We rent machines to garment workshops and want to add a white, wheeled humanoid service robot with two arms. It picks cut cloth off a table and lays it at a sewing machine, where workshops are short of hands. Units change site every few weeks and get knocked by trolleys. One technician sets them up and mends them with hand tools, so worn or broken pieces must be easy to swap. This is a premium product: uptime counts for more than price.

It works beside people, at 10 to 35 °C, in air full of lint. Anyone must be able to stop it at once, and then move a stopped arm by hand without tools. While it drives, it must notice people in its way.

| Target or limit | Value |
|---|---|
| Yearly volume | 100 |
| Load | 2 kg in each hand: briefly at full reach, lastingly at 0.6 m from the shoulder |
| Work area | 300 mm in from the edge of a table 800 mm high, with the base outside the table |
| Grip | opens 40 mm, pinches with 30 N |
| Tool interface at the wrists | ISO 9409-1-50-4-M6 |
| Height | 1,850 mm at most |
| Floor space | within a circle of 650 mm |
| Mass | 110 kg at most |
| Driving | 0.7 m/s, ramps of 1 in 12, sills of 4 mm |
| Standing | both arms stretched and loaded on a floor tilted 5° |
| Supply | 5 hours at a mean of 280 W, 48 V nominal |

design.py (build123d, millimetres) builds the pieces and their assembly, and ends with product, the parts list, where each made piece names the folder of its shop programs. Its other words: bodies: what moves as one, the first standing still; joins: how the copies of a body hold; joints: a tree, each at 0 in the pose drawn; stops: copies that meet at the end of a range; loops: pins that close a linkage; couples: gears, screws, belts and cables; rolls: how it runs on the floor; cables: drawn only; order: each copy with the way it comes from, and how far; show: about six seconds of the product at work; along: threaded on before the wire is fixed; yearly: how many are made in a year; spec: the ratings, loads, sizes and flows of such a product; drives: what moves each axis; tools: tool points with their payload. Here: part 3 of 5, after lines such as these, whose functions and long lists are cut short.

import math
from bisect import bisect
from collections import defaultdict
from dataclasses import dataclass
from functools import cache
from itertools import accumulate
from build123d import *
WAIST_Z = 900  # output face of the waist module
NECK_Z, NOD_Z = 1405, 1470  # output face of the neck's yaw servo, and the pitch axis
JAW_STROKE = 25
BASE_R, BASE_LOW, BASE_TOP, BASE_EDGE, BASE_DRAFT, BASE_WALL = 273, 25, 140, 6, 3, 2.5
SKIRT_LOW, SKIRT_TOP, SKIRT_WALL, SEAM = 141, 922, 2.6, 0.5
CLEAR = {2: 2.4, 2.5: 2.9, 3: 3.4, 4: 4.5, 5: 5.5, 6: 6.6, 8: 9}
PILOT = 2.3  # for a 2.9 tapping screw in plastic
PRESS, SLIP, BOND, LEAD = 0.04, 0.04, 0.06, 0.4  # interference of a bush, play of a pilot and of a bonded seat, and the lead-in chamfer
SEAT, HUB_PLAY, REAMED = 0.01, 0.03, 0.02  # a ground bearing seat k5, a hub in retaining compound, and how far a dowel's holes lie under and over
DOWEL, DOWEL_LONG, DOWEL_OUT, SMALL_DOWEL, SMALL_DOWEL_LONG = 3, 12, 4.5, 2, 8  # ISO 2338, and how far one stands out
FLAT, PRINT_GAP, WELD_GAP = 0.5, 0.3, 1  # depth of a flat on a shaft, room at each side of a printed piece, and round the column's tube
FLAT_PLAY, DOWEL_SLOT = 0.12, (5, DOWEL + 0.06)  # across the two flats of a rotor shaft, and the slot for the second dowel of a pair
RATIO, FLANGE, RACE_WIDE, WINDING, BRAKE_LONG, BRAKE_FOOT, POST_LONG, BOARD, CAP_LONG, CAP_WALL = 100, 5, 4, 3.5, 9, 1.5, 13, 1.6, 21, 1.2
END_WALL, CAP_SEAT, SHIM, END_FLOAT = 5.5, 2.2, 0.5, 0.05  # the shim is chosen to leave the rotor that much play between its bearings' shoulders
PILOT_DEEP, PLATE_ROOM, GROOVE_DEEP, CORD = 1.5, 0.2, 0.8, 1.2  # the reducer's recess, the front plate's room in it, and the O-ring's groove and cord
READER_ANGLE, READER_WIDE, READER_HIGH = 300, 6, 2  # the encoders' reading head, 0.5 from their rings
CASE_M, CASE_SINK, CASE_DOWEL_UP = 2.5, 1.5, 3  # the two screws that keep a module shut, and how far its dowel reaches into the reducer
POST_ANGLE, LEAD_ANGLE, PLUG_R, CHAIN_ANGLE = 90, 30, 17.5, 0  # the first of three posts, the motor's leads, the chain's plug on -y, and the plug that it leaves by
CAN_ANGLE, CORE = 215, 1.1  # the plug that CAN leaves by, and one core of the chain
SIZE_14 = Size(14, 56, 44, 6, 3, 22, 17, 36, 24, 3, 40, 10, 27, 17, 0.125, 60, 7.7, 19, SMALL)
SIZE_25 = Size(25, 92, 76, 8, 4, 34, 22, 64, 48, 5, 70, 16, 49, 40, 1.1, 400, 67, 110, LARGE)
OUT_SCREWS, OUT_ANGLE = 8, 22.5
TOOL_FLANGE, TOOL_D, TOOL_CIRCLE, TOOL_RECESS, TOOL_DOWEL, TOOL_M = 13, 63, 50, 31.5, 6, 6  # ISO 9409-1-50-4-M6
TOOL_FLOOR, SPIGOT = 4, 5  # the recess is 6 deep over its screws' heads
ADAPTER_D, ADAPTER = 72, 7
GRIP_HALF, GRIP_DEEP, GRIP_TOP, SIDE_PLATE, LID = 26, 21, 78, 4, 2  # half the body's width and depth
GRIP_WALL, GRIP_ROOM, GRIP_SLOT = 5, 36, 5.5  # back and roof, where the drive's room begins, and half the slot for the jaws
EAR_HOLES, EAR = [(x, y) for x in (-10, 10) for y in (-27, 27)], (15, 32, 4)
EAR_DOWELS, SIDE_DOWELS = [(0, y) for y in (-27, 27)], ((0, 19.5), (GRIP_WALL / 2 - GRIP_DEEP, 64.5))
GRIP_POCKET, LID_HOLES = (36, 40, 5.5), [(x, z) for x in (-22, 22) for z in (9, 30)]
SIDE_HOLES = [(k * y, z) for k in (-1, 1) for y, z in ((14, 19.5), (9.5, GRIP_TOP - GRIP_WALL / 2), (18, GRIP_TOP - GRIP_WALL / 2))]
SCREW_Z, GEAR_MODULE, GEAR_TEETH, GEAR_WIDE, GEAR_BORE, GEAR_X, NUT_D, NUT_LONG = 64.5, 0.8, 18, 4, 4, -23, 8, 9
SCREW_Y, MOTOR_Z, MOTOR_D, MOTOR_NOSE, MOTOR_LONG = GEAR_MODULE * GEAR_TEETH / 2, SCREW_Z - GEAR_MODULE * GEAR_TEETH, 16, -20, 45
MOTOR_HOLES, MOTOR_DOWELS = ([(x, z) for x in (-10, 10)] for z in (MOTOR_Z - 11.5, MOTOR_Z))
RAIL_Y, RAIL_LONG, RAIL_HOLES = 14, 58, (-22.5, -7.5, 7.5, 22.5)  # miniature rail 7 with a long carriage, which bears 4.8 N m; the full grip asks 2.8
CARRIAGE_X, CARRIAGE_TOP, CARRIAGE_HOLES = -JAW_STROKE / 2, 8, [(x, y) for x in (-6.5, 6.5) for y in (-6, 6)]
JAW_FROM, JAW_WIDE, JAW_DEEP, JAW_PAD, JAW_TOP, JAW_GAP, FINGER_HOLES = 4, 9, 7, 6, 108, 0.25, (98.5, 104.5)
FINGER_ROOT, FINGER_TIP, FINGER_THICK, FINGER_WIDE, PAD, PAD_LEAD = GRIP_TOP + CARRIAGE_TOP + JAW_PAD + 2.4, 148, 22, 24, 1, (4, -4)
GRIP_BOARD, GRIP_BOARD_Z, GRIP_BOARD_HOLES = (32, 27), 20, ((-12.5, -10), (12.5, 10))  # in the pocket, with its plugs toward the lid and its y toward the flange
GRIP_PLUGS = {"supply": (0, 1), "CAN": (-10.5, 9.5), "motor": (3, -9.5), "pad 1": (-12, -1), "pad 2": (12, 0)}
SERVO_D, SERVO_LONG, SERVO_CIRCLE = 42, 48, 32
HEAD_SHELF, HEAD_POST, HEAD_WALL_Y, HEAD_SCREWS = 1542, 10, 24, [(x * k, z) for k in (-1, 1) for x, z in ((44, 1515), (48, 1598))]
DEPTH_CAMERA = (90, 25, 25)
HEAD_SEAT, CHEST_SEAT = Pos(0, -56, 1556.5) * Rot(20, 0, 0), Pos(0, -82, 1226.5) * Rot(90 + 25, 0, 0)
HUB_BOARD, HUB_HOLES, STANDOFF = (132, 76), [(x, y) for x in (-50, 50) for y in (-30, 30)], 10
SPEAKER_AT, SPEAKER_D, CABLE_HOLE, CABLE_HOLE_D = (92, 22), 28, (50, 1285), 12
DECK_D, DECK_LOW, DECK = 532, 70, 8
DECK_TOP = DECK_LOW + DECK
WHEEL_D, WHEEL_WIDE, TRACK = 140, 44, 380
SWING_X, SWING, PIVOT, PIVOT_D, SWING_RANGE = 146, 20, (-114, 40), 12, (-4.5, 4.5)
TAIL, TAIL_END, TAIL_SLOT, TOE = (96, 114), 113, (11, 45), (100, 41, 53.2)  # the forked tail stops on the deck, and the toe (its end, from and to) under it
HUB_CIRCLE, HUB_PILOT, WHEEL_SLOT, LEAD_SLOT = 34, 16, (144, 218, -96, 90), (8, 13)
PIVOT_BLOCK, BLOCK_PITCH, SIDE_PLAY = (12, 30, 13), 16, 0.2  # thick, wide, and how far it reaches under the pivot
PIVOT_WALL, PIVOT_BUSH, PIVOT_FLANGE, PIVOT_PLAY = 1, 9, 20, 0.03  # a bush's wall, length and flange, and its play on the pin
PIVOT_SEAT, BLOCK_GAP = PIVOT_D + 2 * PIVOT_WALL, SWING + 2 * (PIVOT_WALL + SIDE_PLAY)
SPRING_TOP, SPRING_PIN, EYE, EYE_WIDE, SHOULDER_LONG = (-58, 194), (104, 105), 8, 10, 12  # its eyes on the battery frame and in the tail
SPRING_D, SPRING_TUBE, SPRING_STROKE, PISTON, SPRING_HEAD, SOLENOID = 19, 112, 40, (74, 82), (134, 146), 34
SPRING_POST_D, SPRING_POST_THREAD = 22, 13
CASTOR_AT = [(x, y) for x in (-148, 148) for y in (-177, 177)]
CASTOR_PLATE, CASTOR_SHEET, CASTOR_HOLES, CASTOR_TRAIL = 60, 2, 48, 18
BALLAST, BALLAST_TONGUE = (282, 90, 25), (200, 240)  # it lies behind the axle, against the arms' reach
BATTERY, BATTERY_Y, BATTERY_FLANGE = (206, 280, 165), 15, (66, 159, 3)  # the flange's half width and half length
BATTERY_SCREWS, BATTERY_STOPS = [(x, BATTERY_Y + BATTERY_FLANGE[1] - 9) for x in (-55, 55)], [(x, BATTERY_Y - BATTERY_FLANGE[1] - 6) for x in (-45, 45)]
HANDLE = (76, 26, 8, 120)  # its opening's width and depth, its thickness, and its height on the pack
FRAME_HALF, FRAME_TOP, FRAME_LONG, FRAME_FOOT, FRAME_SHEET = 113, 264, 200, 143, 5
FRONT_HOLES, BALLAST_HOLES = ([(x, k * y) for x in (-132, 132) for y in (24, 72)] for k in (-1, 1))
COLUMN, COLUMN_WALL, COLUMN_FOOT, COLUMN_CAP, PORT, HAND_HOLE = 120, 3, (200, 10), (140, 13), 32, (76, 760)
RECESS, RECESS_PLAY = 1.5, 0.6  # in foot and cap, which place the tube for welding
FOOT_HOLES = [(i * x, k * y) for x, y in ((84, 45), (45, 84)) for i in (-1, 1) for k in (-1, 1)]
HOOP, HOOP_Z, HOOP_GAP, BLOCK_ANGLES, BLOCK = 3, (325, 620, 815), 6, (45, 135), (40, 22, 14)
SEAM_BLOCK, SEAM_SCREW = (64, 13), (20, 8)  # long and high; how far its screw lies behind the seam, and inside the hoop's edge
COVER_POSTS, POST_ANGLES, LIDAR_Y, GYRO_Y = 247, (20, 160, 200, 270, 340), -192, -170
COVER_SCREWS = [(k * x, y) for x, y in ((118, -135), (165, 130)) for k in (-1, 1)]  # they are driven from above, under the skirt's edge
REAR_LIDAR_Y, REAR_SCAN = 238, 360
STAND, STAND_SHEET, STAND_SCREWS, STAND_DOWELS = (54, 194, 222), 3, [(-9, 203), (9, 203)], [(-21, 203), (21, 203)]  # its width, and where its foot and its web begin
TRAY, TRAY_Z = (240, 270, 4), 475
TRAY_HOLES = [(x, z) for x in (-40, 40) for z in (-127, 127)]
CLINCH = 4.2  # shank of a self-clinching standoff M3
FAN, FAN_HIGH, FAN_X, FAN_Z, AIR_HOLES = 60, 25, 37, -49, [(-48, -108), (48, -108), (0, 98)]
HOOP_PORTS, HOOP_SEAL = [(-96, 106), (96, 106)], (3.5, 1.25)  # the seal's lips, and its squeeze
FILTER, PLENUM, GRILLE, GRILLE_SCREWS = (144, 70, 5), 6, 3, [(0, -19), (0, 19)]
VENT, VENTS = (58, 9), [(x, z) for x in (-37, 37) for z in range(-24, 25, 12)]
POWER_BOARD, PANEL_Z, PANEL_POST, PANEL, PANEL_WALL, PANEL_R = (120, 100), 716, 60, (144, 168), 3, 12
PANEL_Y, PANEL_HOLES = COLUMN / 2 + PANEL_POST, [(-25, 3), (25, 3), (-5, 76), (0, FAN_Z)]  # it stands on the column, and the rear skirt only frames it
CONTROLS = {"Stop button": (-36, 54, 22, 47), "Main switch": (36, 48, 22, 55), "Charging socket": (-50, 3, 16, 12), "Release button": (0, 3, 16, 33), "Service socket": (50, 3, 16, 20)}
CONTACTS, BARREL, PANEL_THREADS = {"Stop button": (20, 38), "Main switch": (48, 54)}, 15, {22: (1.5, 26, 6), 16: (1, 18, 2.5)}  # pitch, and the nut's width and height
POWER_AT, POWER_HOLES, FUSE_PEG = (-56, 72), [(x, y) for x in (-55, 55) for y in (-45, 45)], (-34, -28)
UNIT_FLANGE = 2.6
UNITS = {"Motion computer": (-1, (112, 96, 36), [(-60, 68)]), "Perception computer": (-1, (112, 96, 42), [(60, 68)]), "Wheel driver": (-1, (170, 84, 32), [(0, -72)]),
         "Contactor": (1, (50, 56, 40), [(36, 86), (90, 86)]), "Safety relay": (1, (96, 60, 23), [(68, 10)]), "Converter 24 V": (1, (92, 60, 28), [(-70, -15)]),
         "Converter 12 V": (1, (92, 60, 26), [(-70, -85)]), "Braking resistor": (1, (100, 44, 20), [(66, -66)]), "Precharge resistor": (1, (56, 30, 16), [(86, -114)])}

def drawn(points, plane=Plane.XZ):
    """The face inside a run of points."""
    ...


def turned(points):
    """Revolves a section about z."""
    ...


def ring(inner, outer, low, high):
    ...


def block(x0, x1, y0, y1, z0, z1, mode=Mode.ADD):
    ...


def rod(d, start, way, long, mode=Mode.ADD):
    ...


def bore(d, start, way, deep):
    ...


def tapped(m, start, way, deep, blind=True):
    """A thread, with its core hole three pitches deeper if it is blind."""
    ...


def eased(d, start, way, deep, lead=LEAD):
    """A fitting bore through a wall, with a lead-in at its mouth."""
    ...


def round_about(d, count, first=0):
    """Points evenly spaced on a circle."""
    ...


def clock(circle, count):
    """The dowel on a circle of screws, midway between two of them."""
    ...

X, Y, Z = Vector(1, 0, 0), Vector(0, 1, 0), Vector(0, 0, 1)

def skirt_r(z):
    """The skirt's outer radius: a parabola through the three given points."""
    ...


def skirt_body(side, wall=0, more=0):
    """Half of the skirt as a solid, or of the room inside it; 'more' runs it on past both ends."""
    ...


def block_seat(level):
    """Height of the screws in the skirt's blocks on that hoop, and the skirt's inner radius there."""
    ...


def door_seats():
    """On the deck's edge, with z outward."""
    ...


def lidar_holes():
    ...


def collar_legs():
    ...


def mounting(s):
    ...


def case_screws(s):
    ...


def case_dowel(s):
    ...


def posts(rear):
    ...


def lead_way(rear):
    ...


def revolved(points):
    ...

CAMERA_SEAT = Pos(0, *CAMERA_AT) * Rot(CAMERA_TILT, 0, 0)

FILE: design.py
@cache
def make_head_frame():
    """Screwed to the pitch servo's back; it carries the camera on a shelf and the shells on a wall."""
    x, front = -SERVO_LONG / 2, HEAD_SEAT.position.Y + 12
    with BuildPart() as frame:
        rod(SERVO_D, (x, 0, NOD_Z), -X, 4)
        block(x - 6, x, -10, 10, NOD_Z - 18, NOD_Z)
        block(x - HEAD_POST, x, -SERVO_D / 2, SERVO_D / 2, NOD_Z - 2, HEAD_SHELF)
        block(-34, 34, front, HEAD_WALL_Y, HEAD_SHELF - 5, HEAD_SHELF)
        block(-34, 34, front, front + 4, HEAD_SHELF, (HEAD_SEAT * Pos(0, 13, -1)).position.Z)
        with Locations(HEAD_SEAT):
            block(-34, 34, -10, 16, -5, 0)
            for k in (-1, 1):
                bore(CLEAR[3], (k * 17, 0, 0), -Z, 5)
        extrude(drawn([(-50, 1509), (50, 1509), (54, 1604), (-54, 1604)], Plane.XZ.offset(-HEAD_WALL_Y)), 4, dir=-Y)
        block(-36, 36, 0, 40, HEAD_SHELF + 8, 1590, Mode.SUBTRACT)
        bore(10, (x, 0, NOD_Z), -X, HEAD_POST)
        bore(14, (0, -10, HEAD_SHELF), -Z, 5)
        for y, z in round_about(SERVO_CIRCLE, 4, 45):
            bore(CLEAR[3], (x, y, NOD_Z + z), -X, 4)
            bore(6.2, (x - 4, y, NOD_Z + z), -X, HEAD_POST)
        for x, z in HEAD_SCREWS:
            bore(CLEAR[3], (x, 0, z), Y, 30)
    return frame.part


@cache
def make_depth_camera():
    """It stands on z = 0 and looks toward -y."""
    with BuildPart() as camera:
        with BuildSketch(Plane.XZ):
            with Locations((0, DEPTH_CAMERA[2] / 2)):
                SlotOverall(DEPTH_CAMERA[0], DEPTH_CAMERA[2])
        extrude(amount=DEPTH_CAMERA[1] / 2, both=True)
        for x in (-17, 17):
            bore(3, (x, 0, 0), Z, 6)
        for x in (-32, -12, 18, 32):
            bore(8, (x, -DEPTH_CAMERA[1] / 2, DEPTH_CAMERA[2] / 2), Y, 1)
    return camera.part


@cache
def make_speaker():
    r = SPEAKER_D / 2
    return revolved([(0, 2), (r - 2, 0), (r, 0), (r, 2), (7, 3), (7, 5), (0, 5)])


@cache
def make_flat_board(size, holes, m, *openings):
    """openings: x, y and diameter."""
    with BuildPart() as board:
        with BuildSketch():
            Rectangle(*size)
        extrude(amount=BOARD)
        for x, y, d in [(x, y, m + 0.2) for x, y in holes] + list(openings):
            bore(d, (x, y, 0), Z, BOARD)
    return board.part


def make_hub_board():
    return make_flat_board(HUB_BOARD, tuple(HUB_HOLES), 3, (0, 0, 20))


def make_power_board():
    return make_flat_board(POWER_BOARD, tuple(POWER_HOLES), 3, (*FUSE_PEG, 2.4))


def make_gripper_board():
    return make_flat_board(GRIP_BOARD, GRIP_BOARD_HOLES, 2)


# ---------------------------------------------------------------- base and column
def castor_holes():
    return [(x * CASTOR_HOLES / 2, y * CASTOR_HOLES / 2) for x in (-1, 1) for y in (-1, 1)]


def castor_seat(x, y):
    """Its plate stands square to the deck's edge."""
    return Pos(x, y, 0) * Rot(0, 0, math.degrees(math.atan2(y, x)))


def cover_posts():
    return [round_about(2 * COVER_POSTS, 1, angle)[0] for angle in POST_ANGLES]


def block_places(side):
    """x of the middle of the inner and the outer pivot block."""
    return [side * (SWING_X + SWING / 2 + k * (BLOCK_GAP + PIVOT_BLOCK[0]) / 2) for k in (-1, 1)]


def block_holes(side):
    return [(x, PIVOT[0] + k * BLOCK_PITCH / 2) for x in block_places(side) for k in (-1, 1)]


@cache
def make_deck():
    inner, outer, front, rear = WHEEL_SLOT
    with BuildPart() as deck:
        with BuildSketch():
            Circle(DECK_D / 2)
            with Locations(*[(k * (inner + outer) / 2, (front + rear) / 2) for k in (-1, 1)]):
                RectangleRounded(outer - inner, rear - front, 5, mode=Mode.SUBTRACT)
            with Locations(STAND_DOWELS[1]):
                SlotOverall(*DOWEL_SLOT, mode=Mode.SUBTRACT)
        extrude(amount=DECK)
        castors = [tuple((castor_seat(x, y) * Pos(u, v, 0)).position)[:2] for x, y in CASTOR_AT for u, v in castor_holes()]
        for d, holes in ((6, castors + FRONT_HOLES + BATTERY_SCREWS + BATTERY_STOPS), (4, COVER_SCREWS + STAND_SCREWS), (3, [(-16, GYRO_Y), (16, GYRO_Y)]),
                         (CLEAR[6], BALLAST_HOLES + block_holes(-1) + block_holes(1)), (DOWEL + REAMED, STAND_DOWELS[:1])):
            for x, y in holes:
                bore(d, (x, y, 0), Z, DECK)
        for seat in door_seats():
            tapped(4, seat.origin - DECK_LOW * Z, -seat.z_dir, 10)
    return deck.part


@cache
def make_ballast():
    with BuildPart() as ballast:
        with BuildSketch() as outline:
            for size in (BALLAST[:2], BALLAST_TONGUE):
                Rectangle(*size, align=(Align.CENTER, Align.MIN))
            fillet(outline.vertices(), 10)
        extrude(amount=BALLAST[2])
        for x, y in BALLAST_HOLES:
            tapped(6, (x, y, 0), Z, BALLAST[2], False)
    return ballast.part


FRAME_WINDOW = (70, 90, 180)  # long, high, and the height of its middle


@cache
def make_frame():
    """A top hat over the battery, on which the column stands."""
    t = FRAME_SHEET
    with BuildPart() as frame:
        with BuildSketch(Plane.XZ) as section:
            outer = [(FRAME_FOOT, DECK_TOP + t), (FRAME_HALF + t, DECK_TOP + t), (FRAME_HALF + t, FRAME_TOP)]
            inner = [(FRAME_FOOT, DECK_TOP), (FRAME_HALF, DECK_TOP), (FRAME_HALF, FRAME_TOP - t)]
            Polygon(*outer, *[(-x, z) for x, z in outer[::-1] + inner], *inner[::-1], align=None)
            for radius, bends in ((t, (outer[1], inner[2])), (2 * t, (outer[2], inner[1]))):
                fillet([v for v in section.vertices() if (round(abs(v.X)), round(v.Y)) in bends], radius)
        extrude(amount=FRAME_LONG / 2, both=True)
        with BuildSketch(Plane.YZ):
            with Locations((0, FRAME_WINDOW[2])):
                RectangleRounded(*FRAME_WINDOW[:2], 15)
        extrude(amount=150, both=True, mode=Mode.SUBTRACT)
        for x, y in FRONT_HOLES + BALLAST_HOLES:
            bore(CLEAR[6], (x, y, DECK_TOP), Z, t)
        for x, y in FOOT_HOLES:
            bore(CLEAR[8], (x, y, FRAME_TOP), -Z, t)
        for k in (-1, 1):
            bore(CLEAR[6], (k * FRAME_HALF, *SPRING_TOP), k * X, t)
    return frame.part


@cache
def make_swing_arm(side):
    """It lies about x = 0; the wheel is on that side."""
    axle, outer, (y, z) = (0, WHEEL_D / 2), side * SWING / 2, PIVOT
    with BuildPart() as arm:
        with BuildSketch(Plane.YZ) as outline:
            Polygon((y - 13, z - 13), (y + 22, z - 13), (0, TOE[1]), TOE[:2], TOE[::2], (40, TOE[2]), (62, TAIL[0]), (TAIL_END, TAIL[0]), (TAIL_END, TAIL[1]), (-10, TAIL[1]), (y + 26, z + 13), (y - 13, z + 13), align=None)
            fillet(outline.vertices().filter_by_position(Axis.X, -200, WHEEL_SLOT[3]), 9)
        extrude(amount=SWING / 2, both=True)
        for k in (-1, 1):
            eased(PIVOT_SEAT, (k * SWING / 2, *PIVOT), -k * X, SWING, PIVOT_WALL)
        bore(HUB_PILOT, (-outer, *axle), side * X, SWING)
        bore(EYE - REAMED, (-outer, *SPRING_PIN), side * X, SWING)
        block(-outer, side * LEAD_SLOT[1] - outer, -LEAD_SLOT[0] / 2, LEAD_SLOT[0] / 2, axle[1], 120, Mode.SUBTRACT)  # for the motor's lead
        for y, z in round_about(HUB_CIRCLE, 4, 45):
            bore(CLEAR[5], (-outer, y, axle[1] + z), side * X, SWING)
            bore(9.5, (-outer, y, axle[1] + z), side * X, 5.5)
        with BuildSketch(Plane.XY.offset(TAIL[0])):
            with Locations((0, TAIL_END)):
                SlotOverall(2 * TAIL_SLOT[1], TAIL_SLOT[0], rotation=90)
        extrude(amount=TAIL[1] - TAIL[0], mode=Mode.SUBTRACT)
    return arm.part


def pivot_section():
    """Its head lies on the outer block, and a screw with a washer draws it against the inner one."""
    r, end = (PIVOT_D - PIVOT_PLAY) / 2, BLOCK_GAP + 2 * PIVOT_BLOCK[0] - 0.1
    return [(0, -3), (9, -3, 0.5), (9, 0), (r, 0), (r, end, LEAD), (0, end)]

@cache
def make_pivot():
    with BuildPart() as pin:
        turned(pivot_section())
        tapped(6, (0, 0, pivot_section()[-1][1]), -Z, 16)
    return pin.part


@cache
def make_pivot_washer():
    """ISO 7093."""
    return revolved(ring(3.2, 9, 0, 1.6))


@cache
def make_pivot_block():
    """One hangs under the deck at each side of a swing arm; it lies on z = 0, with the pivot at the origin and y up."""
    (thick, wide, under), sole = PIVOT_BLOCK, DECK_LOW - PIVOT[1]
    with BuildPart() as piece:
        with BuildSketch() as outline:
            with Locations((0, (sole - under) / 2)):
                Rectangle(wide, sole + under)
            fillet(outline.vertices().group_by(Axis.Y)[0], 10)
        extrude(amount=thick)
        eased(PIVOT_D, (0, 0, 0), Z, thick)
        for k in (-1, 1):
            tapped(6, (k * BLOCK_PITCH / 2, sole, thick / 2), -Y, 14)
    return piece.part


@cache
def make_bush():
    """Its flange lies on z = 0; its bore comes to size as it is pressed in."""
    r, end = (PIVOT_SEAT + PRESS) / 2, PIVOT_WALL - PIVOT_BUSH
    return revolved([(r - PIVOT_WALL, end), (r, end, LEAD), (r, 0), (PIVOT_FLANGE / 2, 0), (PIVOT_FLANGE / 2, PIVOT_WALL), (r - PIVOT_WALL, PIVOT_WALL, LEAD)])


def battery_stop_section():
    under = BATTERY_FLANGE[2] + 0.3
    return [(CLEAR[6] / 2, 0), (6, 0), (6, under), (11, under), (13, under + 1), (13, under + 4.7, LEAD), (CLEAR[6] / 2, under + 4.7)]


@cache
def make_battery_stop():
    """The battery's front flange slides under its head."""
    return revolved(battery_stop_section())


def spring_post_section():
    """From the battery frame's wall out to the gas spring's eye."""
    return [(0, 0), (SPRING_POST_D / 2, 0, LEAD), (SPRING_POST_D / 2, long := SWING_X + (SWING - SHOULDER_LONG) / 2 - FRAME_HALF - FRAME_SHEET, 4), (0, long)]


@cache
def make_spring_post():
    long = spring_post_section()[-1][1]
    with BuildPart() as post:
        turned(spring_post_section())
        tapped(6, (0, 0, 0), Z, SPRING_POST_THREAD)
        tapped(6, (0, 0, long), -Z, SPRING_POST_THREAD)
    return post.part


@cache
def make_gas_spring_tube():
    """Its eye lies on x, and its rod leaves along z."""
    with BuildPart() as tube:
        rod(2 * EYE, (0.1 - SHOULDER_LONG / 2, 0, 0), X, SHOULDER_LONG - 0.2)
        turned([(0, 5), (5, 5), (5, 12), (SPRING_D / 2, 12, 1), (SPRING_D / 2, SPRING_TUBE, 1), (0, SPRING_TUBE)])
        bore(EYE + 0.1, (-SHOULDER_LONG / 2, 0, 0), X, SHOULDER_LONG)
        bore(SPRING_D - 3, (0, 0, PISTON[0] - SPRING_STROKE / 2), Z, PISTON[1] - PISTON[0] + SPRING_STROKE)
        bore(EYE + 0.1, (0, 0, PISTON[1]), Z, SPRING_TUBE)
    return tube.part


@cache
def make_gas_spring_rod():
    """With its piston."""
    (low, high), end = SPRING_HEAD, math.dist(SPRING_TOP, SPRING_PIN)
    with BuildPart() as piece:
        rod(SPRING_D - 3.1, (0, 0, PISTON[0]), Z, PISTON[1] - PISTON[0])
        rod(EYE, (0, 0, PISTON[1]), Z, low - PISTON[1])
        rod(SPRING_D, (0, 0, low), Z, high - low)
        rod(high - low - 2, (0, 0, (low + high) / 2), Y, 12)
        rod(SPRING_D, (0, 12, (low + high) / 2), Y, SOLENOID)
        block(-EYE_WIDE / 2, EYE_WIDE / 2, -7, 7, high, end)
        rod(2 * EYE, (-EYE_WIDE / 2, 0, end), X, EYE_WIDE)
        bore(EYE + 0.1, (-EYE_WIDE / 2, 0, end), X, EYE_WIDE)
    return piece.part


@cache
def make_hub_stator():
    """z = 0 lies on the swing arm."""
    with BuildPart() as stator:
        turned([(4, -6), (HUB_PILOT / 2 - SLIP, -6, 0.5), (HUB_PILOT / 2 - SLIP, 0), (23, 0), (23, 12), (48, 12), (48, 36), (4, 36)])
        for x, y in round_about(HUB_CIRCLE, 4, 45):
            bore(5, (x, y, 0), Z, 12)
    return stator.part


@cache
def make_hub_wheel():
    low = TRACK / 2 - WHEEL_WIDE / 2 - SWING_X - SWING
    high, r = low + WHEEL_WIDE, WHEEL_D / 2
    return revolved([(23.05, low + 2), (56, low + 2), (56, low), (r, low, 5), (r, high, 5), (56, high), (56, high - 2), (0, high - 2), (0, 36.1), (48.5, 36.1), (48.5, 11.9), (23.05, 11.9)])


@cache
def make_castor_plate():
    with BuildPart() as plate:
        with BuildSketch(Plane.XY.offset(DECK_LOW)):
            RectangleRounded(CASTOR_PLATE, CASTOR_PLATE, 5)
            with Locations(*castor_holes()):
                Circle(3.1, mode=Mode.SUBTRACT)
        extrude(amount=-CASTOR_SHEET)
        turned([(0, DECK_LOW - 1), (6, DECK_LOW - 1), (6, 59.9), (10, 59.9), (10, 58), (0, 58)])
    return plate.part


@cache
def make_castor_fork():
    with BuildPart() as fork:
        turned(ring(6.05, 20, 60, DECK_LOW - CASTOR_SHEET - 0.1))
        for x in (-14.5, 12.5):
            extrude(drawn([(-13, 61), (13, 61), (CASTOR_TRAIL + 8, 24), (CASTOR_TRAIL + 4, 17), (CASTOR_TRAIL - 6, 17)], Plane.YZ.offset(x)), CASTOR_SHEET, dir=X)
        rod(6, (-17, CASTOR_TRAIL, 25), X, 34)
    return fork.part


@cache
def make_castor_wheel():
    return revolved([(3.05, -12.4), (9, -12.4), (9, -10), (25, -10, 2), (25, 10, 2), (9, 10), (9, 12.4), (3.05, 12.4)])


@cache
def make_battery():
    (wide, long, high), (half, end, sheet) = BATTERY, BATTERY_FLANGE
    with BuildPart() as battery:
        with BuildSketch():
            RectangleRounded(wide, long, 6)
        extrude(amount=high)
        block(-half, half, -end, end, 0, sheet)
        grip, deep, thick, z = HANDLE
        block(-grip / 2 - thick, grip / 2 + thick, long / 2, long / 2 + deep + thick, z, z + thick)
        block(-grip / 2, grip / 2, long / 2, long / 2 + deep, z, z + thick, Mode.SUBTRACT)
        for x in (-40, 40):  # sockets for the charger and for the load
            block(x - 12, x + 12, long / 2 - 18, long / 2 - 2, high, high + 8)
        for x, y in BATTERY_SCREWS:
            bore(CLEAR[6], (x, y - BATTERY_Y, 0), Z, sheet)
    return battery.part


@cache
def make_cover_post():
    high = BASE_TOP - BASE_WALL - DECK_TOP
    return revolved([(CLEAR[4] / 2, 0), (6, 0), (6, high - 5), (8, high - 3), (8, high), (CLEAR[4] / 2, high)])


@cache
def make_lidar_stand():
    """Two dowels, in a hole and a slot of the deck, put it back in its place after the battery has been out."""
    (wide, foot, web), t = STAND, STAND_SHEET
    with BuildPart() as stand:
        with BuildSketch(Plane.YZ) as section:
            upper = [(foot, DECK_TOP + t), (web, DECK_TOP + t), (web, BASE_TOP), (REAR_LIDAR_Y, BASE_TOP)]
            lower = [(foot, DECK_TOP), (web + t, DECK_TOP), (web + t, BASE_TOP - t), (REAR_LIDAR_Y, BASE_TOP - t)]
            Polygon(*lower, *upper[::-1], align=None)
            for radius, bends in ((t, (upper[1], lower[2])), (2 * t, (upper[2], lower[1]))):
                fillet([v for v in section.vertices() if (round(v.X), round(v.Y)) in bends], radius)
        extrude(amount=wide / 2, both=True)
        with BuildSketch(Plane.XY.offset(BASE_TOP)):
            with Locations((0, REAR_LIDAR_Y)):
                Circle(wide / 2)
                Rectangle(wide, wide, align=(Align.CENTER, Align.MAX), mode=Mode.SUBTRACT)
        extrude(amount=-t)
        for x, _ in lidar_holes():
            bore(CLEAR[3], (x, REAR_LIDAR_Y, BASE_TOP), -Z, t)
        for d, holes in ((CLEAR[4], STAND_SCREWS), (DOWEL - REAMED, STAND_DOWELS)):
            for x, y in holes:
                bore(d, (x, y, DECK_TOP), Z, t)
    return stand.part


@cache
def make_lidar():
    with BuildPart() as lidar:
        turned([(0, 0), (25, 0), (25, 9), (23, 9), (23, 22, 2), (0, 22)])
        for x, _ in lidar_holes():
            bore(3, (x, 0, 0), Z, 7)
    return lidar.part


@cache
def make_gyro():
    with BuildPart() as gyro:
        block(-20, 20, -12, 12, 0, 3)
        block(-12, 12, -12, 12, 3, 14)
        for x in (-16, 16):
            bore(CLEAR[3], (x, 0, 0), Z, 3)
    return gyro.part


COLUMN_LOW, COLUMN_HIGH = FRAME_TOP + COLUMN_FOOT[1], WAIST_Z + SIZE_25.seat - COLUMN_CAP[1]


@cache
def make_column():
    with BuildPart() as column:
        with BuildSketch(Plane.XY.offset(COLUMN_LOW - RECESS)):
            RectangleRounded(COLUMN, COLUMN, 2 * COLUMN_WALL)
            RectangleRounded(COLUMN - 2 * COLUMN_WALL, COLUMN - 2 * COLUMN_WALL, COLUMN_WALL, mode=Mode.SUBTRACT)
        extrude(amount=COLUMN_HIGH - COLUMN_LOW + 2 * RECESS)
        bore(PORT, (0, -COLUMN, TRAY_Z), Y, 2 * COLUMN)
        bore(HAND_HOLE[0], (-COLUMN, 0, HAND_HOLE[1]), X, 2 * COLUMN)  # to the waist's cap, board and plugs
        for x, z in TRAY_HOLES:
            tapped(3, (x, -COLUMN, TRAY_Z + z), Y, 2 * COLUMN, False)
        for x, z in PANEL_HOLES:
            tapped(4, (x, COLUMN / 2, PANEL_Z + z), -Y, COLUMN_WALL, False)
    return column.part


def recess(z):
    with BuildSketch(Plane.XY.offset(z)) as seat:
        RectangleRounded(COLUMN + RECESS_PLAY, COLUMN + RECESS_PLAY, 2 * COLUMN_WALL)
    return seat.sketch


@cache
def make_column_foot():
    with BuildPart() as foot:
        with BuildSketch():
            RectangleRounded(COLUMN_FOOT[0], COLUMN_FOOT[0], 20)
            Circle(45, mode=Mode.SUBTRACT)
            with Locations(*FOOT_HOLES):
                Circle(CLEAR[8] / 2, mode=Mode.SUBTRACT)
        extrude(amount=COLUMN_FOOT[1])
        extrude(recess(COLUMN_FOOT[1]), -RECESS, mode=Mode.SUBTRACT)
    return foot.part


@cache
def make_column_cap():
    """Its top is faced and bored after welding, square to the foot."""
    with BuildPart() as cap:
        with BuildSketch():
            RectangleRounded(COLUMN_CAP[0], COLUMN_CAP[0], 12)
        extrude(amount=COLUMN_CAP[1])
        extrude(recess(0), RECESS, mode=Mode.SUBTRACT)
        eased(SIZE_25.body, (0, 0, COLUMN_CAP[1]), -Z, COLUMN_CAP[1])
        for x, y in mounting(SIZE_25):
            tapped(SIZE_25.m, (x, y, 0), Z, COLUMN_CAP[1], False)
        bore(DOWEL + REAMED, (*case_dowel(SIZE_25), 0), Z, COLUMN_CAP[1])
    return cap.part


def block_screw_r(level):
    return round(block_seat(level)[1]) - 26


def block_screws(level):
    """Of the block that lies along +y."""
    return [(x, block_screw_r(level)) for x in (-5.5, 5.5)]


def fan_holes():
    return [(x * 25, y * 25) for x in (-1, 1) for y in (-1, 1)]


def hoop_r(level):
    return round(skirt_r(HOOP_Z[level]) - HOOP_GAP)


def seam_screws(level):
    return [(k * (hoop_r(level) - SEAM_SCREW[1]), SEAM_SCREW[0]) for k in (-1, 1)]


@cache
def make_hoop(level):
    """The lower one is open to the air; the middle one leads it over the trays."""
    r = hoop_r(level)
    with BuildPart() as hoop:
        with BuildSketch(mode=Mode.PRIVATE) as windows:
            Circle(r - 14)
            Rectangle(COLUMN + 26, COLUMN + 26, mode=Mode.SUBTRACT)
            for angle in (45, 135):
                Rectangle(2 * r, 24, rotation=angle, mode=Mode.SUBTRACT)
            fillet(windows.vertices(), 4)
        with BuildSketch() as plate:
            Circle(r)
            with Locations((WELD_GAP / 2, WELD_GAP / 2)):  # it is pushed against two faces of the tube, and welded
                RectangleRounded(COLUMN + WELD_GAP, COLUMN + WELD_GAP, 2 * COLUMN_WALL, mode=Mode.SUBTRACT)
            if level == 0:
                add(windows.sketch, mode=Mode.SUBTRACT)
        extrude(plate.sketch, HOOP)
        if level == 1:
            for d, holes in ((PORT, HOOP_PORTS), (FAN, AIR_HOLES)):
                for x, y in holes:
                    bore(d, (x, y, 0), Z, HOOP)
        for x, y in seam_screws(level) if level != 1 else ():
            tapped(3, (x, y, 0), Z, HOOP, False)
        spots = [Vector(p).rotate(Axis.Z, angle - 90) for angle in BLOCK_ANGLES for p in block_screws(level)] if level != 1 else []
        for spot in spots + [k * Vector(p) for k in (-1, 1) for p in collar_legs() if level == 2]:
            bore(CLEAR[3], spot, Z, HOOP)
    return hoop.part


@cache
def make_hoop_seal():
    """Pushed onto the middle hoop's edge; it is drawn free, and the skirt squeezes it by over a quarter."""
    r, (lip, squeeze) = hoop_r(1), HOOP_SEAL
    outside = [(skirt_r(HOOP_Z[1] + z) - SKIRT_WALL + squeeze, z) for z in (-lip, HOOP + lip)]
    return revolved([(r, 0), (r - lip, 0), (r - lip, -lip), *outside, (r - lip, HOOP + lip), (r - lip, HOOP), (r, HOOP)])


@cache
def make_filter():
    with BuildPart() as mat:
        with BuildSketch():
            RectangleRounded(*FILTER[:2], PANEL_R)
            with Locations(*GRILLE_SCREWS):
                Circle(4.5, mode=Mode.SUBTRACT)
        extrude(amount=FILTER[2])
    return mat.part


@cache
def make_grille():
    """It holds the filter mat, and comes off from outside."""
    with BuildPart() as grille:
        with BuildSketch():
            RectangleRounded(FILTER[0] - 2 * PRINT_GAP, FILTER[1] - 2 * PRINT_GAP, PANEL_R)
            with Locations(*VENTS):
                SlotOverall(*VENT, mode=Mode.SUBTRACT)
            with Locations(*GRILLE_SCREWS):
                Circle(CLEAR[3] / 2, mode=Mode.SUBTRACT)
        extrude(amount=GRILLE)
    return grille.part


def seam_block_low(level):
    """It lies on the lower hoop, or under the upper one."""
    return HOOP_Z[level] + (-SEAM_BLOCK[1] if level else HOOP)


@cache
def make_seam_block(level):
    """It lies along +y. One half is bonded in the front skirt's edge; the other stands out behind the seam, where its screw is in the open."""
    (long, high), low, r = SEAM_BLOCK, seam_block_low(level), hoop_r(level) - SEAM_SCREW[1]
    with BuildPart() as piece:
        block(-long / 2, long / 2, r - 7, r + 30, low, low + high)
        add(skirt_body(1, SKIRT_WALL, 1), mode=Mode.INTERSECT)
        for k in (-1, 1):
            bore(CLEAR[3], (k * SEAM_SCREW[0], r, low), Z, high)
    return piece.part


@cache
def make_skirt_block(level):
    """It lies along +y, from its two screws out to the skirt."""
    low, (z, _), r = HOOP_Z[level] + HOOP, block_seat(level), block_screw_r(level)
    with BuildPart() as piece:
        block(-BLOCK[1] / 2, BLOCK[1] / 2, r - 8, r + BLOCK[0], low, low + BLOCK[2])
        add(skirt_body(1, SKIRT_WALL, 1), mode=Mode.INTERSECT)
        for x, y in block_screws(level):
            bore(PILOT, (x, y, low), Z, BLOCK[2])
        bore(PILOT, (0, r + 10, z), Y, 30)
    return piece.part


def unit_holes(size):
    return [(i * (size[0] / 2 - 5), k * (size[1] / 2 - 8)) for i in (-1, 1) for k in (-1, 1)]


@cache
def make_unit(size):
    """A bought box with a flange, cooling ribs and a row of terminals along its -y edge."""
    wide, high, deep = size
    with BuildPart() as unit:
        block(-wide / 2, wide / 2, -high / 2, high / 2, 0, UNIT_FLANGE)
        block(10 - wide / 2, wide / 2 - 10, 12 - high / 2, high / 2, UNIT_FLANGE, deep)
        block(12 - wide / 2, wide / 2 - 12, 1 - high / 2, 12 - high / 2, UNIT_FLANGE, 14)
        for x in range(round(16 - wide / 2), round(wide / 2 - 16), 9):
            block(x, x + 4, 12 - high / 2, high / 2, deep - 4, deep, Mode.SUBTRACT)
        for x, y in unit_holes(size):
            bore(CLEAR[3], (x, y, 0), Z, UNIT_FLANGE)
    return unit.part


@cache
def make_tray(side):
    """It lies on z = 0, as seen from outside."""
    with BuildPart() as tray:
        with BuildSketch():
            RectangleRounded(*TRAY[:2], 8)
            Circle(PORT / 2 + 4, mode=Mode.SUBTRACT)
            with Locations(*TRAY_HOLES):
                Circle(CLEAR[3] / 2, mode=Mode.SUBTRACT)
        extrude(amount=TRAY[2])
        for x, y in [(a + u, b + v) for where, size, spots in UNITS.values() if where == side for a, b in spots for u, v in unit_holes(size)]:
            tapped(3, (x, y, 0), Z, TRAY[2], False)
        for u, v in POWER_HOLES if side > 0 else ():
            bore(CLINCH, (POWER_AT[0] + u, POWER_AT[1] + v, 0), Z, TRAY[2])
    return tray.part


@cache
def make_clinch_standoff():
    return revolved(ring(1.5, CLINCH / 2, 0, STANDOFF))


@cache
def make_fan():
    with BuildPart() as fan:
        with BuildSketch():
            RectangleRounded(FAN, FAN, 4)
            Circle(FAN / 2 - 2, mode=Mode.SUBTRACT)
            Circle(13)
            with PolarLocations(20, 7):
                Rectangle(20, 3, rotation=25)
            with Locations(*fan_holes()):
                Circle(2.15, mode=Mode.SUBTRACT)
        extrude(amount=FAN_HIGH)
    return fan.part


@cache
def make_panel():
    """Two wells behind the rear skirt's window: the upper for the controls, the lower for the filter and its fans."""
    seat, bay_top = Plane((0, PANEL_Y, PANEL_Z), x_dir=-X, z_dir=Y), FAN_Z + FILTER[1] / 2
    with BuildPart() as panel:
        with BuildSketch(seat):
            RectangleRounded(PANEL[0] + 2 * PANEL_WALL, PANEL[1] + 2 * PANEL_WALL, PANEL_R + PANEL_WALL)
        extrude(amount=PANEL_POST)
        add(skirt_body(1, SKIRT_WALL + SEAM, 1), mode=Mode.INTERSECT)
        with BuildSketch(seat.offset(PANEL_WALL)):
            with Locations((0, bay_top + PANEL_WALL)):
                RectangleRounded(PANEL[0], PANEL[1] / 2 - bay_top - PANEL_WALL, PANEL_R, align=(Align.CENTER, Align.MIN))
            with Locations((0, FAN_Z)):
                RectangleRounded(FILTER[0] - 8, FILTER[1] - 8, PANEL_R - 4)
        extrude(amount=PANEL_POST, mode=Mode.SUBTRACT)
        with BuildSketch(seat.offset(PANEL_WALL + PLENUM)):
            with Locations((0, FAN_Z)):
                RectangleRounded(*FILTER[:2], PANEL_R)
        extrude(amount=PANEL_POST, mode=Mode.SUBTRACT)
        for x in (-FAN_X, FAN_X):
            bore(FAN - 4, (x, PANEL_Y, PANEL_Z + FAN_Z), Y, PANEL_WALL)
            for u, v in fan_holes()[::3]:
                rod(7, (x + u, PANEL_Y, PANEL_Z + FAN_Z + v), Y, PANEL_WALL + PLENUM)
                bore(PILOT, (x + u, PANEL_Y, PANEL_Z + FAN_Z + v), Y, PANEL_WALL + PLENUM)
        for x, z in GRILLE_SCREWS:
            rod(9, (x, PANEL_Y, PANEL_Z + FAN_Z + z), Y, high := PANEL_WALL + PLENUM + FILTER[2])
            bore(4, (x, PANEL_Y + high, PANEL_Z + FAN_Z + z), -Y, 7)
        for x, z, d in [(x, z, d + 0.3) for x, z, d, _ in CONTROLS.values()] + [(x, z, CLEAR[4]) for x, z in PANEL_HOLES]:
            bore(d, (x, PANEL_Y, PANEL_Z + z), Y, PANEL_WALL)
    return panel.part


@cache
def make_control(name):
    """What the panel shows of it stands on z = 0."""
    r, deep = CONTROLS[name][2] / 2, BARREL if name in CONTACTS else CONTROLS[name][3]
    head = {"Stop button": [(14.75, 0), (14.75, 11), (9, 11), (9, 20), (20, 20), (20, 32), (14, 38), (0, 39)], "Main switch": [(25, 0), (25, 14, 2), (9, 14), (9, 30, 2), (0, 30)],
            "Service socket": [(9.5, 0), (9.5, 2.5), (7, 2.5), (7, 12), (5.5, 12), (5.5, 3), (0, 3)],
            "Charging socket": [(9.5, 0), (9.5, 2.5), (8, 2.5), (8, 11.5), (6.6, 11.5), (6.6, 1), (0, 1)]}.get(name, [(9, 0), (9, 2, 0.5), (6, 2), (6, 2.3), (0, 2.3)])
    return revolved([(0, -deep), (r, -deep), (r, 0), *head])


@cache
def make_contacts(name):
    """The block that clips onto a switch behind its nut."""
    (wide, high), deep = CONTACTS[name], CONTROLS[name][3]
    with BuildPart() as contacts:
        block(-wide / 2, wide / 2, -high / 2, high / 2, -deep, -BARREL)
    return contacts.part


@cache
def make_panel_nut(d):
    _, flats, high = PANEL_THREADS[d]
    with BuildPart() as nut:
        with BuildSketch():
            RegularPolygon(flats / 2, 6, major_radius=False)
            Circle(d / 2, mode=Mode.SUBTRACT)
        extrude(amount=high)
    return nut.part


# ---------------------------------------------------------------- where every copy lies, what carries it, and when it goes in
places, bodies = defaultdict(list), defaultdict(list, base=[])
order, joins, joints, couples, drives, stops, loops, tools, wheels = [], [], [], [], [], [], [], [], []
HERE, OVER = Location(), Rot(180, 0, 0)


def at(origin, z_dir, x_dir=None):
    return Location(Plane(origin, x_dir=x_dir, z_dir=z_dir))


def point(frame, p=(0, 0, 0)):
    return [round(v, 4) for v in (frame * Pos(*p)).position]


def heading(frame, way):
    return [round(v, 7) for v in (frame * Pos(*way)).position - frame.position]


def put(piece, place, body):
    places[piece].append(place)
    bodies[body].append(f"{piece}-{len(places[piece])}")
    return bodies[body][-1]


def step(steps, copies, frame, way, travel):
    steps.append({"put": copies, "from": heading(frame, way), "travel": travel})


def fit(steps, piece, place, body, way=Z, travel=60):
    """Puts one copy on from that way of its own frame."""
    step(steps, [copy := put(piece, place, body)], place, way, travel)
    return copy


def fasten(steps, piece, face, spots, body, travel=35, aside=None):
    """Screws whose heads bear on the face's plane, with z out of the work; in a narrow room they come in from aside."""
    copies = [put(piece, face * Pos(x, y, 0), body) for x, y in spots]
    steps.append({"put": copies, "path": [heading(face, travel * Z), heading(face, aside)]}) if aside else step(steps, copies, face, Z, travel)


def mount(steps, name, group, frame, way, travel):
    """Puts on what was built aside."""
    steps.append({"group": name, "steps": group})
    step(steps, ["@" + name], frame, way, travel)


def screw(m, long):
    return f"Screw M{m}x{long}"


def pin(steps, host, face, spots, body, d=DOWEL, long=DOWEL_LONG, out=DOWEL_OUT):
    """Dowels pressed into the host, that stand out of the face's plane."""
    fasten(steps, f"Dowel {d}x{long}", face * Pos(0, 0, out - long), spots, body, long + 3)
    joins.extend([copy, host, "press"] for copy in bodies[body][-len(spots):])


def hinge(name, on, moves, frame, way, limits=None, pose=0, **more):
    joints.append({"name": name, "type": "hinge", "on": on, "moves": moves, "at": point(frame), "axis": heading(frame, way), **({"range": [v - pose for v in limits]} if limits else {}), **more})


def ball_bearing(steps, name, place, fixed, turning, shaft, way):
    inner, outer = put(f"Bearing {name} inner ring", place, turning), put(f"Bearing {name} outer ring", place, fixed)
    step(steps, [inner, outer], place, way, 45)
    joins.append([inner, shaft, "press"])


def joint_module(steps, name, s, case, out, fixed, output, sense, limits, pose, speed, carried=False):
    """Builds a module aside and screws it on. case and out are the frames of its housing and its output; carried: the housing rides on the link that moves."""
    n, r, rotor, group, spindle, reducer = s.number, s.rear, f"{name} rotor", [], [], []
    end = case * Pos(0, 0, s.end)
    housing = fit(group, f"Motor housing {n}", case, fixed)
    pin(group, housing, case * Pos(0, 0, s.back), [case_dowel(s)], fixed, out=CASE_DOWEL_UP)
    stator = fit(group, f"Stator {n}", case, fixed)
    fit(group, f"Bearing shim {r.name}", case * Pos(0, 0, s.wall - RACE_WIDE - END_FLOAT - SHIM), fixed)
    shaft = fit(spindle, f"Rotor shaft {n}", case, rotor)
    bush = fit(spindle, f"Tube bush {r.name}", end, rotor, -Z, 10)
    magnets = fit(spindle, f"Rotor {n}", case, rotor, -Z)
    ball_bearing(spindle, r.bearing, case * Pos(0, 0, s.back - 3.5), fixed, rotor, shaft, Z)
    ball_bearing(spindle, r.bearing, case * Pos(0, 0, s.wall - RACE_WIDE), fixed, rotor, shaft, -Z)
    mount(group, f"{name} spindle", spindle, case, Z, 60)
    fit(group, f"Front plate {n}", case, fixed)
    fit(group, f"O-ring {n}", case * Pos(0, 0, s.back + PILOT_DEEP + (GROOVE_DEEP - PLATE_ROOM) / 2), fixed)
    wave = fit(group, f"Wave generator {n}", case, rotor, Z, 20)
    # the output's dowel is pressed in while the reducer is still apart, with an anvil in its empty cup, so that no force passes the rollers
    flange, cup = put(f"Output bearing inner ring {n}", out, output), put(f"Flexspline {n}", out, output)
    step(reducer, [flange, cup, *(put(f"{part} {n}", case, fixed) for part in ("Output bearing outer ring", "Circular spline", "Output seal"))], case, Z, 40)
    pin(reducer, flange, out, [clock(s.out_circle, OUT_SCREWS)], output)
    mount(group, f"{name} reducer", reducer, case, Z, 40)
    fasten(group, screw(CASE_M, s.grip + 3), case * Pos(0, 0, s.back + s.grip - CASE_SINK), case_screws(s), fixed)
    step(group, [put(f"Brake {r.name}", end, fixed), put(f"Brake disc {r.name}", end, rotor)], case, -Z, 30)
    sleeve = fit(group, f"Lead sleeve {r.name}", end * Pos(*lead_way(r)), fixed, -Z, 30)
    fasten(group, f"Board post {r.name}", end * Pos(0, 0, -BRAKE_FOOT) * Rot(0, 180, 0), posts(r), fixed)
    fit(group, f"Tube shim {r.name}", out, output, Z, 10)
    tube = fit(group, f"Central tube {n}", out, output, Z, 100)
    rings = fit(group, f"Motor encoder ring {r.name}", end, rotor, -Z, 20), fit(group, f"Output encoder ring {r.name}", out * Pos(0, 0, s.end), output, -Z, 20)
    board, driver = case * Pos(0, 0, s.board) * Rot(0, 180, 0), []
    pcb = fit(driver, f"Driver board {r.name}", board, fixed)
    joins.append([fit(driver, f"Encoder reader {r.name}", case * Pos(0, 0, s.board) * Rot(0, 0, READER_ANGLE), fixed, Z, 10), pcb, "solder"])
    if s is not SIZE_25:  # the trunk runs straight through the waist
        joins.append([fit(driver, f"Cable boot {r.name}", board, fixed, Z, 10), pcb, "snap"])
        for angle, out_by in ((CHAIN_ANGLE, 5.5), (CAN_ANGLE, 3.8)):  # from the boot, the chain's cores run slack to their plugs
            cable(CORE, (fixed, board, [(*round_about(r.way + 2 * out_by, 1, angle)[0], BOARD + 2.3), (0, 0, BOARD + 2.6), (0, 0, 0)]))
    mount(group, f"{name} driver", driver, board, Z, 20)
    fit(group, f"Module cap {r.name}", end, fixed, -Z, 30)
    fasten(group, screw(r.post_m, 8), board * Pos(0, 0, BOARD + CAP_SEAT), posts(r), fixed, 15)
    mount(steps, f"{name} module", group, case, Z, 90)
    fasten(steps, screw(s.m, s.grip + FLANGE + 8), case * Pos(0, 0, s.back + s.grip), mounting(s), fixed, 45)
    joins.extend([[stator, housing, "glue"], [tube, flange, "glue"], [rings[0], shaft, "press"], [rings[1], tube, "press"], [bush, shaft, "press"], [sleeve, housing, "press"]])
    joins.extend([hub, shaft, "glue"] for hub in (magnets, wave))  # retaining compound
    hinge(name, *((output, fixed) if carried else (fixed, output)), case, sense * Z, limits, pose)
    hinge(rotor, fixed, rotor, case, sense * Z)
    couples.append({"follows": rotor, "drive": name, "ratio": RATIO if carried else -RATIO, "between": [wave, cup], "unit": True})
    drives.append({"joint": name, "by": [stator, magnets], "rated": s.rated, "peak": s.peak, "speed": speed, "brake": True})
    x, y = lead_way(r)
    cable(r.lead, (fixed, case, [(x, y, s.stack_low - WINDING - 0.2), (x, y, s.board)]), finish="red silicone")
    cable(1.5, (fixed, case, [(1.5 - r.post_circle / 2, -2, z) for z in (s.end - BRAKE_LONG, s.board + 1)]), finish="blue silicone")


def output_screws(steps, s, face, through, body):
    """Into a module's output, through a wall of that thickness that lies on the face."""
    long = max(v for v in (10, 12, 16) if v <= through + 9)
    fasten(steps, screw(s.out_m, long), face * Pos(0, 0, through), round_about(s.out_circle, OUT_SCREWS, OUT_ANGLE), body, 20)


# Supply: the 48 V 36 Ah pack (15 cells, 54.8 V at most, 60 A peak, with its own management board) feeds the power board through the main switch, which breaks both poles, and a 40 A fuse.
#   The charger's 5 A go straight to the pack's own fused port, which gives nothing back: with the switch off, all else is dead while it charges. The socket's third pin keeps the contactors open.
# Drive rail 48 V 30 A: power board, two contactors in series, then the wheel driver (20 A fuse), the waist's driver (10 A) and the trunk to the chest's hub board (20 A).
#   The second contactor closes half a second after the first, once a resistor has charged the rail through a contact of the safety relay, which opens with the stop.
#   A chopper (4 A fuse) burns what braking feeds back above 57.5 V; its resistor's thermal switch lies in the stop circuit.
#   From the hub board a chain runs down each arm (10 A fuse, PTFE cores of 0.5 mm2, two a pole as far as the elbow) and one to the neck servos (3 A); each small driver has
#   a 5 A fuse for itself and all beyond it, under its plugs' 6.5 A. Each joint's driver feeds its stator (peaks of 12.5 A at the waist, 6 at the shoulder, 3 at the wrist) and its brake,
#   and reads both encoder rings through the reader on its underside; it stops when its current shows a torque that the motion doesn't explain.
#   The gripper's board drives its motor (0.5 A) by the Hall sensors, and feeds and reads the touch pads. The wheel driver works the wheels' brakes and the gas springs' valves.
# Heat: a brake is pulled in with 24 V for 0.2 s, and then held by pulses at 10 V and 0.8 W. With its drivers (6 W), brakes (6 W), windings and gears an arm takes 35 W at work;
#   its peak is 480 W, and the controller keeps the mean of ten minutes under 50. The covers then stand 11 to 16 K over the room, and the modules 31 to 44.
#   Each driver reads its own temperature, slows its arm from 65 C and parks it at 75.
# At work: arms 70 W, waist and neck 15, driving 60, computers 65, cameras and their hub 10, lidars 4, fans 4, coils and relay 8, converters' loss 10: 246 W. Five hours at 280 W take 81% of the pack.
# CAN: three lines from the motion computer, which ends each with 120 ohm. Two run in the trunk's data cable to the hub board and down the arms, and end on the grippers' boards;
#   the third runs by the wheel driver, the waist's driver and the hub board, and ends in the neck's pitch servo. The data cable also carries the speaker's signal.
# The cameras have shielded USB 3 cables to a powered hub in the back, which gives each 0.9 A at 5 V, and has one such cable to the perception computer. The service socket is Ethernet to both computers.
# 24 V 6 A from its converter: safety relay, contactor coils, fans, wheel brakes and valves, and up the trunk the cameras' hub (2 A fuse) and the arms' release (3 A).
# 12 V 12 A from its converter: both computers, lidars and inertial sensor.
# The stop button's two contacts, or someone in the field of either lidar while it drives or turns, open the safety relay, which drops both contactors and holds the wheel driver off:
#   the brakes of wheels, waist and arms close, and the computers stay on. The button on the rear panel frees the wheel brakes.
# Each arm has its own release button beside its shoulder, so that the other hand can hold the arm; both are live only while the contactors are open. Each arm hangs on the drive rail by a relay,
#   which drops when that rail is dead; then its button's two contacts, in series, feed that arm alone with 24 V. The gate supplies run from 18 V; below 36 V a driver shorts its windings before it lifts
#   its brake, so the arm moves stiffly by hand, and sinks at 14 degrees a second at most under 37 N m. The other arm and the waist stay braked, and the self-locking grippers keep their hold.
# The elbow's last 25 degrees and the wrist's last 30 close at 15 degrees a second, and with 100 N at the gap at most; a joint that meets more backs off before its brake closes.
# Supply and CAN have a keyed plug each, and those of the arms pass the central tubes; the trunk's supply plug passes the waist, and its other contacts snap into their housings afterwards.
cables = []


def cable(d, *legs, finish="black rubber"):
    """Legs are (body, frame, corners); each corner is rounded to a little over three diameters."""
    marks = [(body, Vector(point(frame, p))) for body, frame, spots in legs for p in spots]
    ways = [(b - a).normalized() for (_, a), (_, b) in zip(marks, marks[1:])]
    through = [(*marks[0], ways[0])]
    for (body, p), a, b in zip(marks[1:], ways, ways[1:]):
        cut = 3.1 * d * math.tan(math.radians(a.get_angle(b)) / 2)
        for mark in [(body, p - a * cut, a), (body, p + b * cut, b)] if cut > 0.05 else [(body, p, a)]:
            through += [mark] if (mark[1] - through[-1][1]).length > 0.5 else []
    through += [(*marks[-1], ways[-1])] if (marks[-1][1] - through[-1][1]).length > 0.5 else []
    cables.append({"d": d, "finish": finish, "through": [[body, [round(v, 2) for v in p], [round(v, 4) for v in way]] for body, p, way in through]})


def free_cable(d, *legs):
    """Hangs in a smooth curve through its points."""
    marks = [(body, Vector(point(frame, p))) for body, frame, spots in legs for p in spots]
    ways = [((marks[min(k + 1, len(marks) - 1)][1] - p).normalized() + (p - marks[max(k - 1, 0)][1]).normalized() if 0 < k < len(marks) - 1 else marks[max(k, 1)][1] - marks[max(k, 1) - 1][1]).normalized() for k, (_, p) in enumerate(marks)]
    cables.append({"d": d, "finish": "black rubber", "through": [[body, [round(v, 2) for v in p], [round(v, 4) for v in way]] for (body, p), way in zip(marks, ways)]})


def from_boot(s):
    """From the boot in a driver board through the central tube, with a bow of slack for the twist."""
    return [(0, 0, s.board - BOARD), (0, 0, s.end - 6), (0, (s.rear.way - s.rear.bundle) / 2 - 0.6, s.end / 2), (0, 0, 0)]


def outer_plug(s):
    return (0, -PLUG_R, s.board - BOARD)

def gripper(name, flange_frame, body):
    """Builds a gripper aside and screws it on; gives its frame."""
    g, group, drive = flange_frame * Pos(0, 0, TOOL_FLANGE + ADAPTER), [], []
    plate = []
    fit(order, "Tool flange", flange_frame, body)
    output_screws(order, SIZE_14, flange_frame, TOOL_FLOOR, body)
    adapter = fit(plate, "Gripper adapter", g, body)
    pin(plate, adapter, g * Pos(0, 0, -ADAPTER) * OVER, [(TOOL_CIRCLE / 2, 0)], body, TOOL_DOWEL, out=5.5)
    pin(plate, adapter, g, EAR_DOWELS, body, out=5.5)
    mount(order, f"{name} adapter", plate, g, Z, 40)
    fasten(order, f"Sunk screw M{TOOL_M}x16", g, round_about(TOOL_CIRCLE, 4, 45), body)
    frame, back_wall = fit(group, "Gripper body", g, body), g * at((0, GRIP_WALL - GRIP_DEEP, 0), Y, X)
    small_pins = lambda face, spots: pin(group, frame, face, spots, body, SMALL_DOWEL, SMALL_DOWEL_LONG, 3.5)
    small_pins(back_wall, [(x, -z) for x, z in MOTOR_DOWELS])
    jaws, spindles = {k: f"{name} {'jaw' if k > 0 else 'second jaw'}" for k in (1, -1)}, {k: f"{name} {'screw' if k > 0 else 'second screw'}" for k in (1, -1)}
    on_motor, motor, on_gear = g * at((0, -SCREW_Y, MOTOR_Z), X, Z), f"{name} motor", Pos(0, 0, GEAR_X)
    case, shaft = put("Gripper motor", g, body), put("Gripper motor shaft", on_motor, motor)
    step(drive, [case, shaft], g, Y, 40)
    pinion = fit(drive, "Gripper gear", on_motor * on_gear, motor, -Z)
    mount(group, f"{name} drive", drive, g, Y, 50)
    fasten(group, screw(3, 8), back_wall * Pos(0, 0, 3.5), [(x, -z) for x, z in MOTOR_HOLES], body)
    pcb, holes = back_wall * Pos(0, -GRIP_BOARD_Z, POST_LONG), GRIP_BOARD_HOLES
    plug = lambda name, *heights: (body, pcb, [(*GRIP_PLUGS[name], BOARD + z) for z in heights])
    fasten(group, "Board post small", pcb * Pos(0, 0, -POST_LONG), holes, body)
    fit(group, "Gripper board", pcb, body)
    fasten(group, screw(2, 6), pcb * Pos(0, 0, BOARD), holes, body)
    cable(2, (body, g, [(16, y, MOTOR_Z) for y in (MOTOR_D / 2 - SCREW_Y, 13)]), plug("motor", 14.4, 4.5))
    turns, leads, gears, nuts, blocks = {k: g * Rot(0, 0, 90 - 90 * k) for k in jaws}, {}, {}, {}, {}
    for k in (-1, 1):  # the rear rail lies on the body, the front one on a bar that comes in with its jaw
        on_screw, rail, slide, front = g * at((0, k * SCREW_Y, SCREW_Z), X, Z) * Rot(0, 0, 180 / GEAR_TEETH * (k < 0)), turns[k] * Pos(0, RAIL_Y, GRIP_TOP), [], []
        steps = front if k > 0 else group
        if k > 0:
            fit(steps, "Rail bar", g, body)
        step(steps, [put("Rail", rail, body), carriage := put("Carriage", rail * Pos(CARRIAGE_X, 0, 0), jaws[k])], g, Z, 20)
        fasten(steps, screw(2, 6), rail * Pos(0, 0, 2.5), [(x, 0) for x in RAIL_HOLES[2:]], body)
        fasten(steps, screw(2, 6), rail * Pos(0, 0, 2.5), [(x, 0) for x in RAIL_HOLES[:2]], body)
        steps[-1]["aside"] = {carriage: heading(rail, JAW_STROKE * X)}
        leads[k], gears[k] = fit(slide, "Lead screw", on_screw, spindles[k]), fit(slide, "Gripper gear", on_screw * on_gear, spindles[k], -Z)
        nuts[k] = fit(slide, "Lead nut", on_screw * Pos(0, 0, k * CARRIAGE_X), jaws[k])
        blocks[k] = fit(slide, "Jaw", turns[k] * Pos(CARRIAGE_X, 0, 0), jaws[k], k * X)
        into_mesh = [heading(g, -(GEAR_WIDE + 0.5) * X), heading(g, 60 * Y)]
        steps.extend([{"group": f"{jaws[k]} slide", "steps": slide}, {"put": [f"@{jaws[k]} slide"], "path": into_mesh if k < 0 else [heading(g, -40 * Y)]}])
        fasten(steps, screw(2, 8), rail * Pos(CARRIAGE_X, 0, CARRIAGE_TOP + JAW_PAD), CARRIAGE_HOLES, jaws[k])
        if k > 0:
            mount(group, f"{name} front", front, g, Y, 60)
        hinge(spindles[k], body, spindles[k], on_screw, Z)
        joints.append({"name": jaws[k], "type": "slide", "on": body, "moves": jaws[k], "at": point(rail), "axis": heading(rail, X), "range": [0, JAW_STROKE]})
        joins.extend([[nuts[k], blocks[k], "glue"], [gears[k], leads[k], "glue"]])
    for k in jaws:
        side = g * at((k * GRIP_HALF, 0, 0), k * X, Z)
        small_pins(side, [(z, -k * y) for y, z in SIDE_DOWELS])
        for j in jaws:
            ball_bearing(group, "683", side * Pos(SCREW_Z, -k * j * SCREW_Y, 0), body, spindles[j], leads[j], Z)
        stops.append({"joint": jaws[k], "at": JAW_STROKE, "between": [blocks[k], fit(group, "Gripper side plate", side, body)]})
        fasten(group, screw(2.5, 8), side * Pos(0, 0, SIDE_PLATE), [(z, y) for y, z in SIDE_HOLES], body)
    for k in (-1, 1):
        tip, pad_top = [], GRIP_TOP + CARRIAGE_TOP + JAW_PAD
        finger, pad = fit(tip, "Finger", turns[k], jaws[k]), fit(tip, "Touch pad", turns[k], jaws[k], -X)
        mount(group, f"{jaws[k]} finger", tip, g, Z, 70)
        fasten(group, screw(3, 12), turns[k] * at((JAW_FROM + JAW_WIDE + 4, JAW_GAP + JAW_DEEP / 2, 0), X, Z), [(z, 0) for z in FINGER_HOLES], jaws[k])
        over, down = [(*PAD_LEAD, pad_top + 1.2), (-4, 2.5, pad_top + 1.2)], [(-23.5, 2.5, pad_top + 1.2), (-23.5, 2.5, 82), (-18.6, 2.5, 72), (-18.6, 2.5, 62)]
        cable(1, (jaws[k], turns[k], [(PAD, PAD_LEAD[1], FINGER_ROOT + 29.5), (*PAD_LEAD, FINGER_ROOT + 28), *over, *down]), (body, g, [(-k * 14, 5, 55)]), plug("pad 1" if k > 0 else "pad 2", 10.4, 4.5))
        joins.append([pad, finger, "glue"])
    lid = g * at((0, GRIP_DEEP + LID, 0), -Y, X)
    fit(group, "Gripper lid", lid, body, -Z)
    fasten(group, screw(3, 8), lid * OVER, [(x, -z) for x, z in LID_HOLES[::2]], body)
    mount(order, name, group, g, Z, 40)
    fasten(order, screw(4, 10), g * Pos(0, 0, EAR[2]), EAR_HOLES, body)
    eye = []
    fit(eye, "Camera bracket", g, body)
    fit(eye, "Camera", g * CAMERA_SEAT, body)
    fasten(eye, screw(3, 8), g * CAMERA_SEAT * Pos(0, 0, -4) * OVER, [(-10, 0), (10, 0)], body)
    mount(order, f"{name} camera", eye, g, Y, 40)
    fasten(order, screw(3, 12), lid * OVER * Pos(0, 0, 4), [(x, -z) for x, z in LID_HOLES[1::2]], body)
    joins.append([pinion, shaft, "glue"])
    hinge(motor, body, motor, on_motor, Z)
    couples.extend([{"follows": spindles[1], "drive": jaws[1], "ratio": -360, "between": [leads[1], nuts[1]], "unit": True},
                    {"follows": spindles[-1], "drive": spindles[1], "ratio": -1, "between": [gears[-1], gears[1]]},
                    {"follows": jaws[-1], "drive": spindles[-1], "ratio": 1 / 360, "between": [nuts[-1], leads[-1]], "unit": True},
                    {"follows": motor, "drive": spindles[-1], "ratio": -1, "between": [pinion, gears[-1]]}])
    drives.append({"joint": jaws[1], "by": [case, shaft], "rated": 40, "peak": 60, "speed": 25, "brake": False})
    tools.append({"on": pad, "at": point(g, (0, 0, FINGER_TIP - 15)), "payload_kg": 2})
    return g
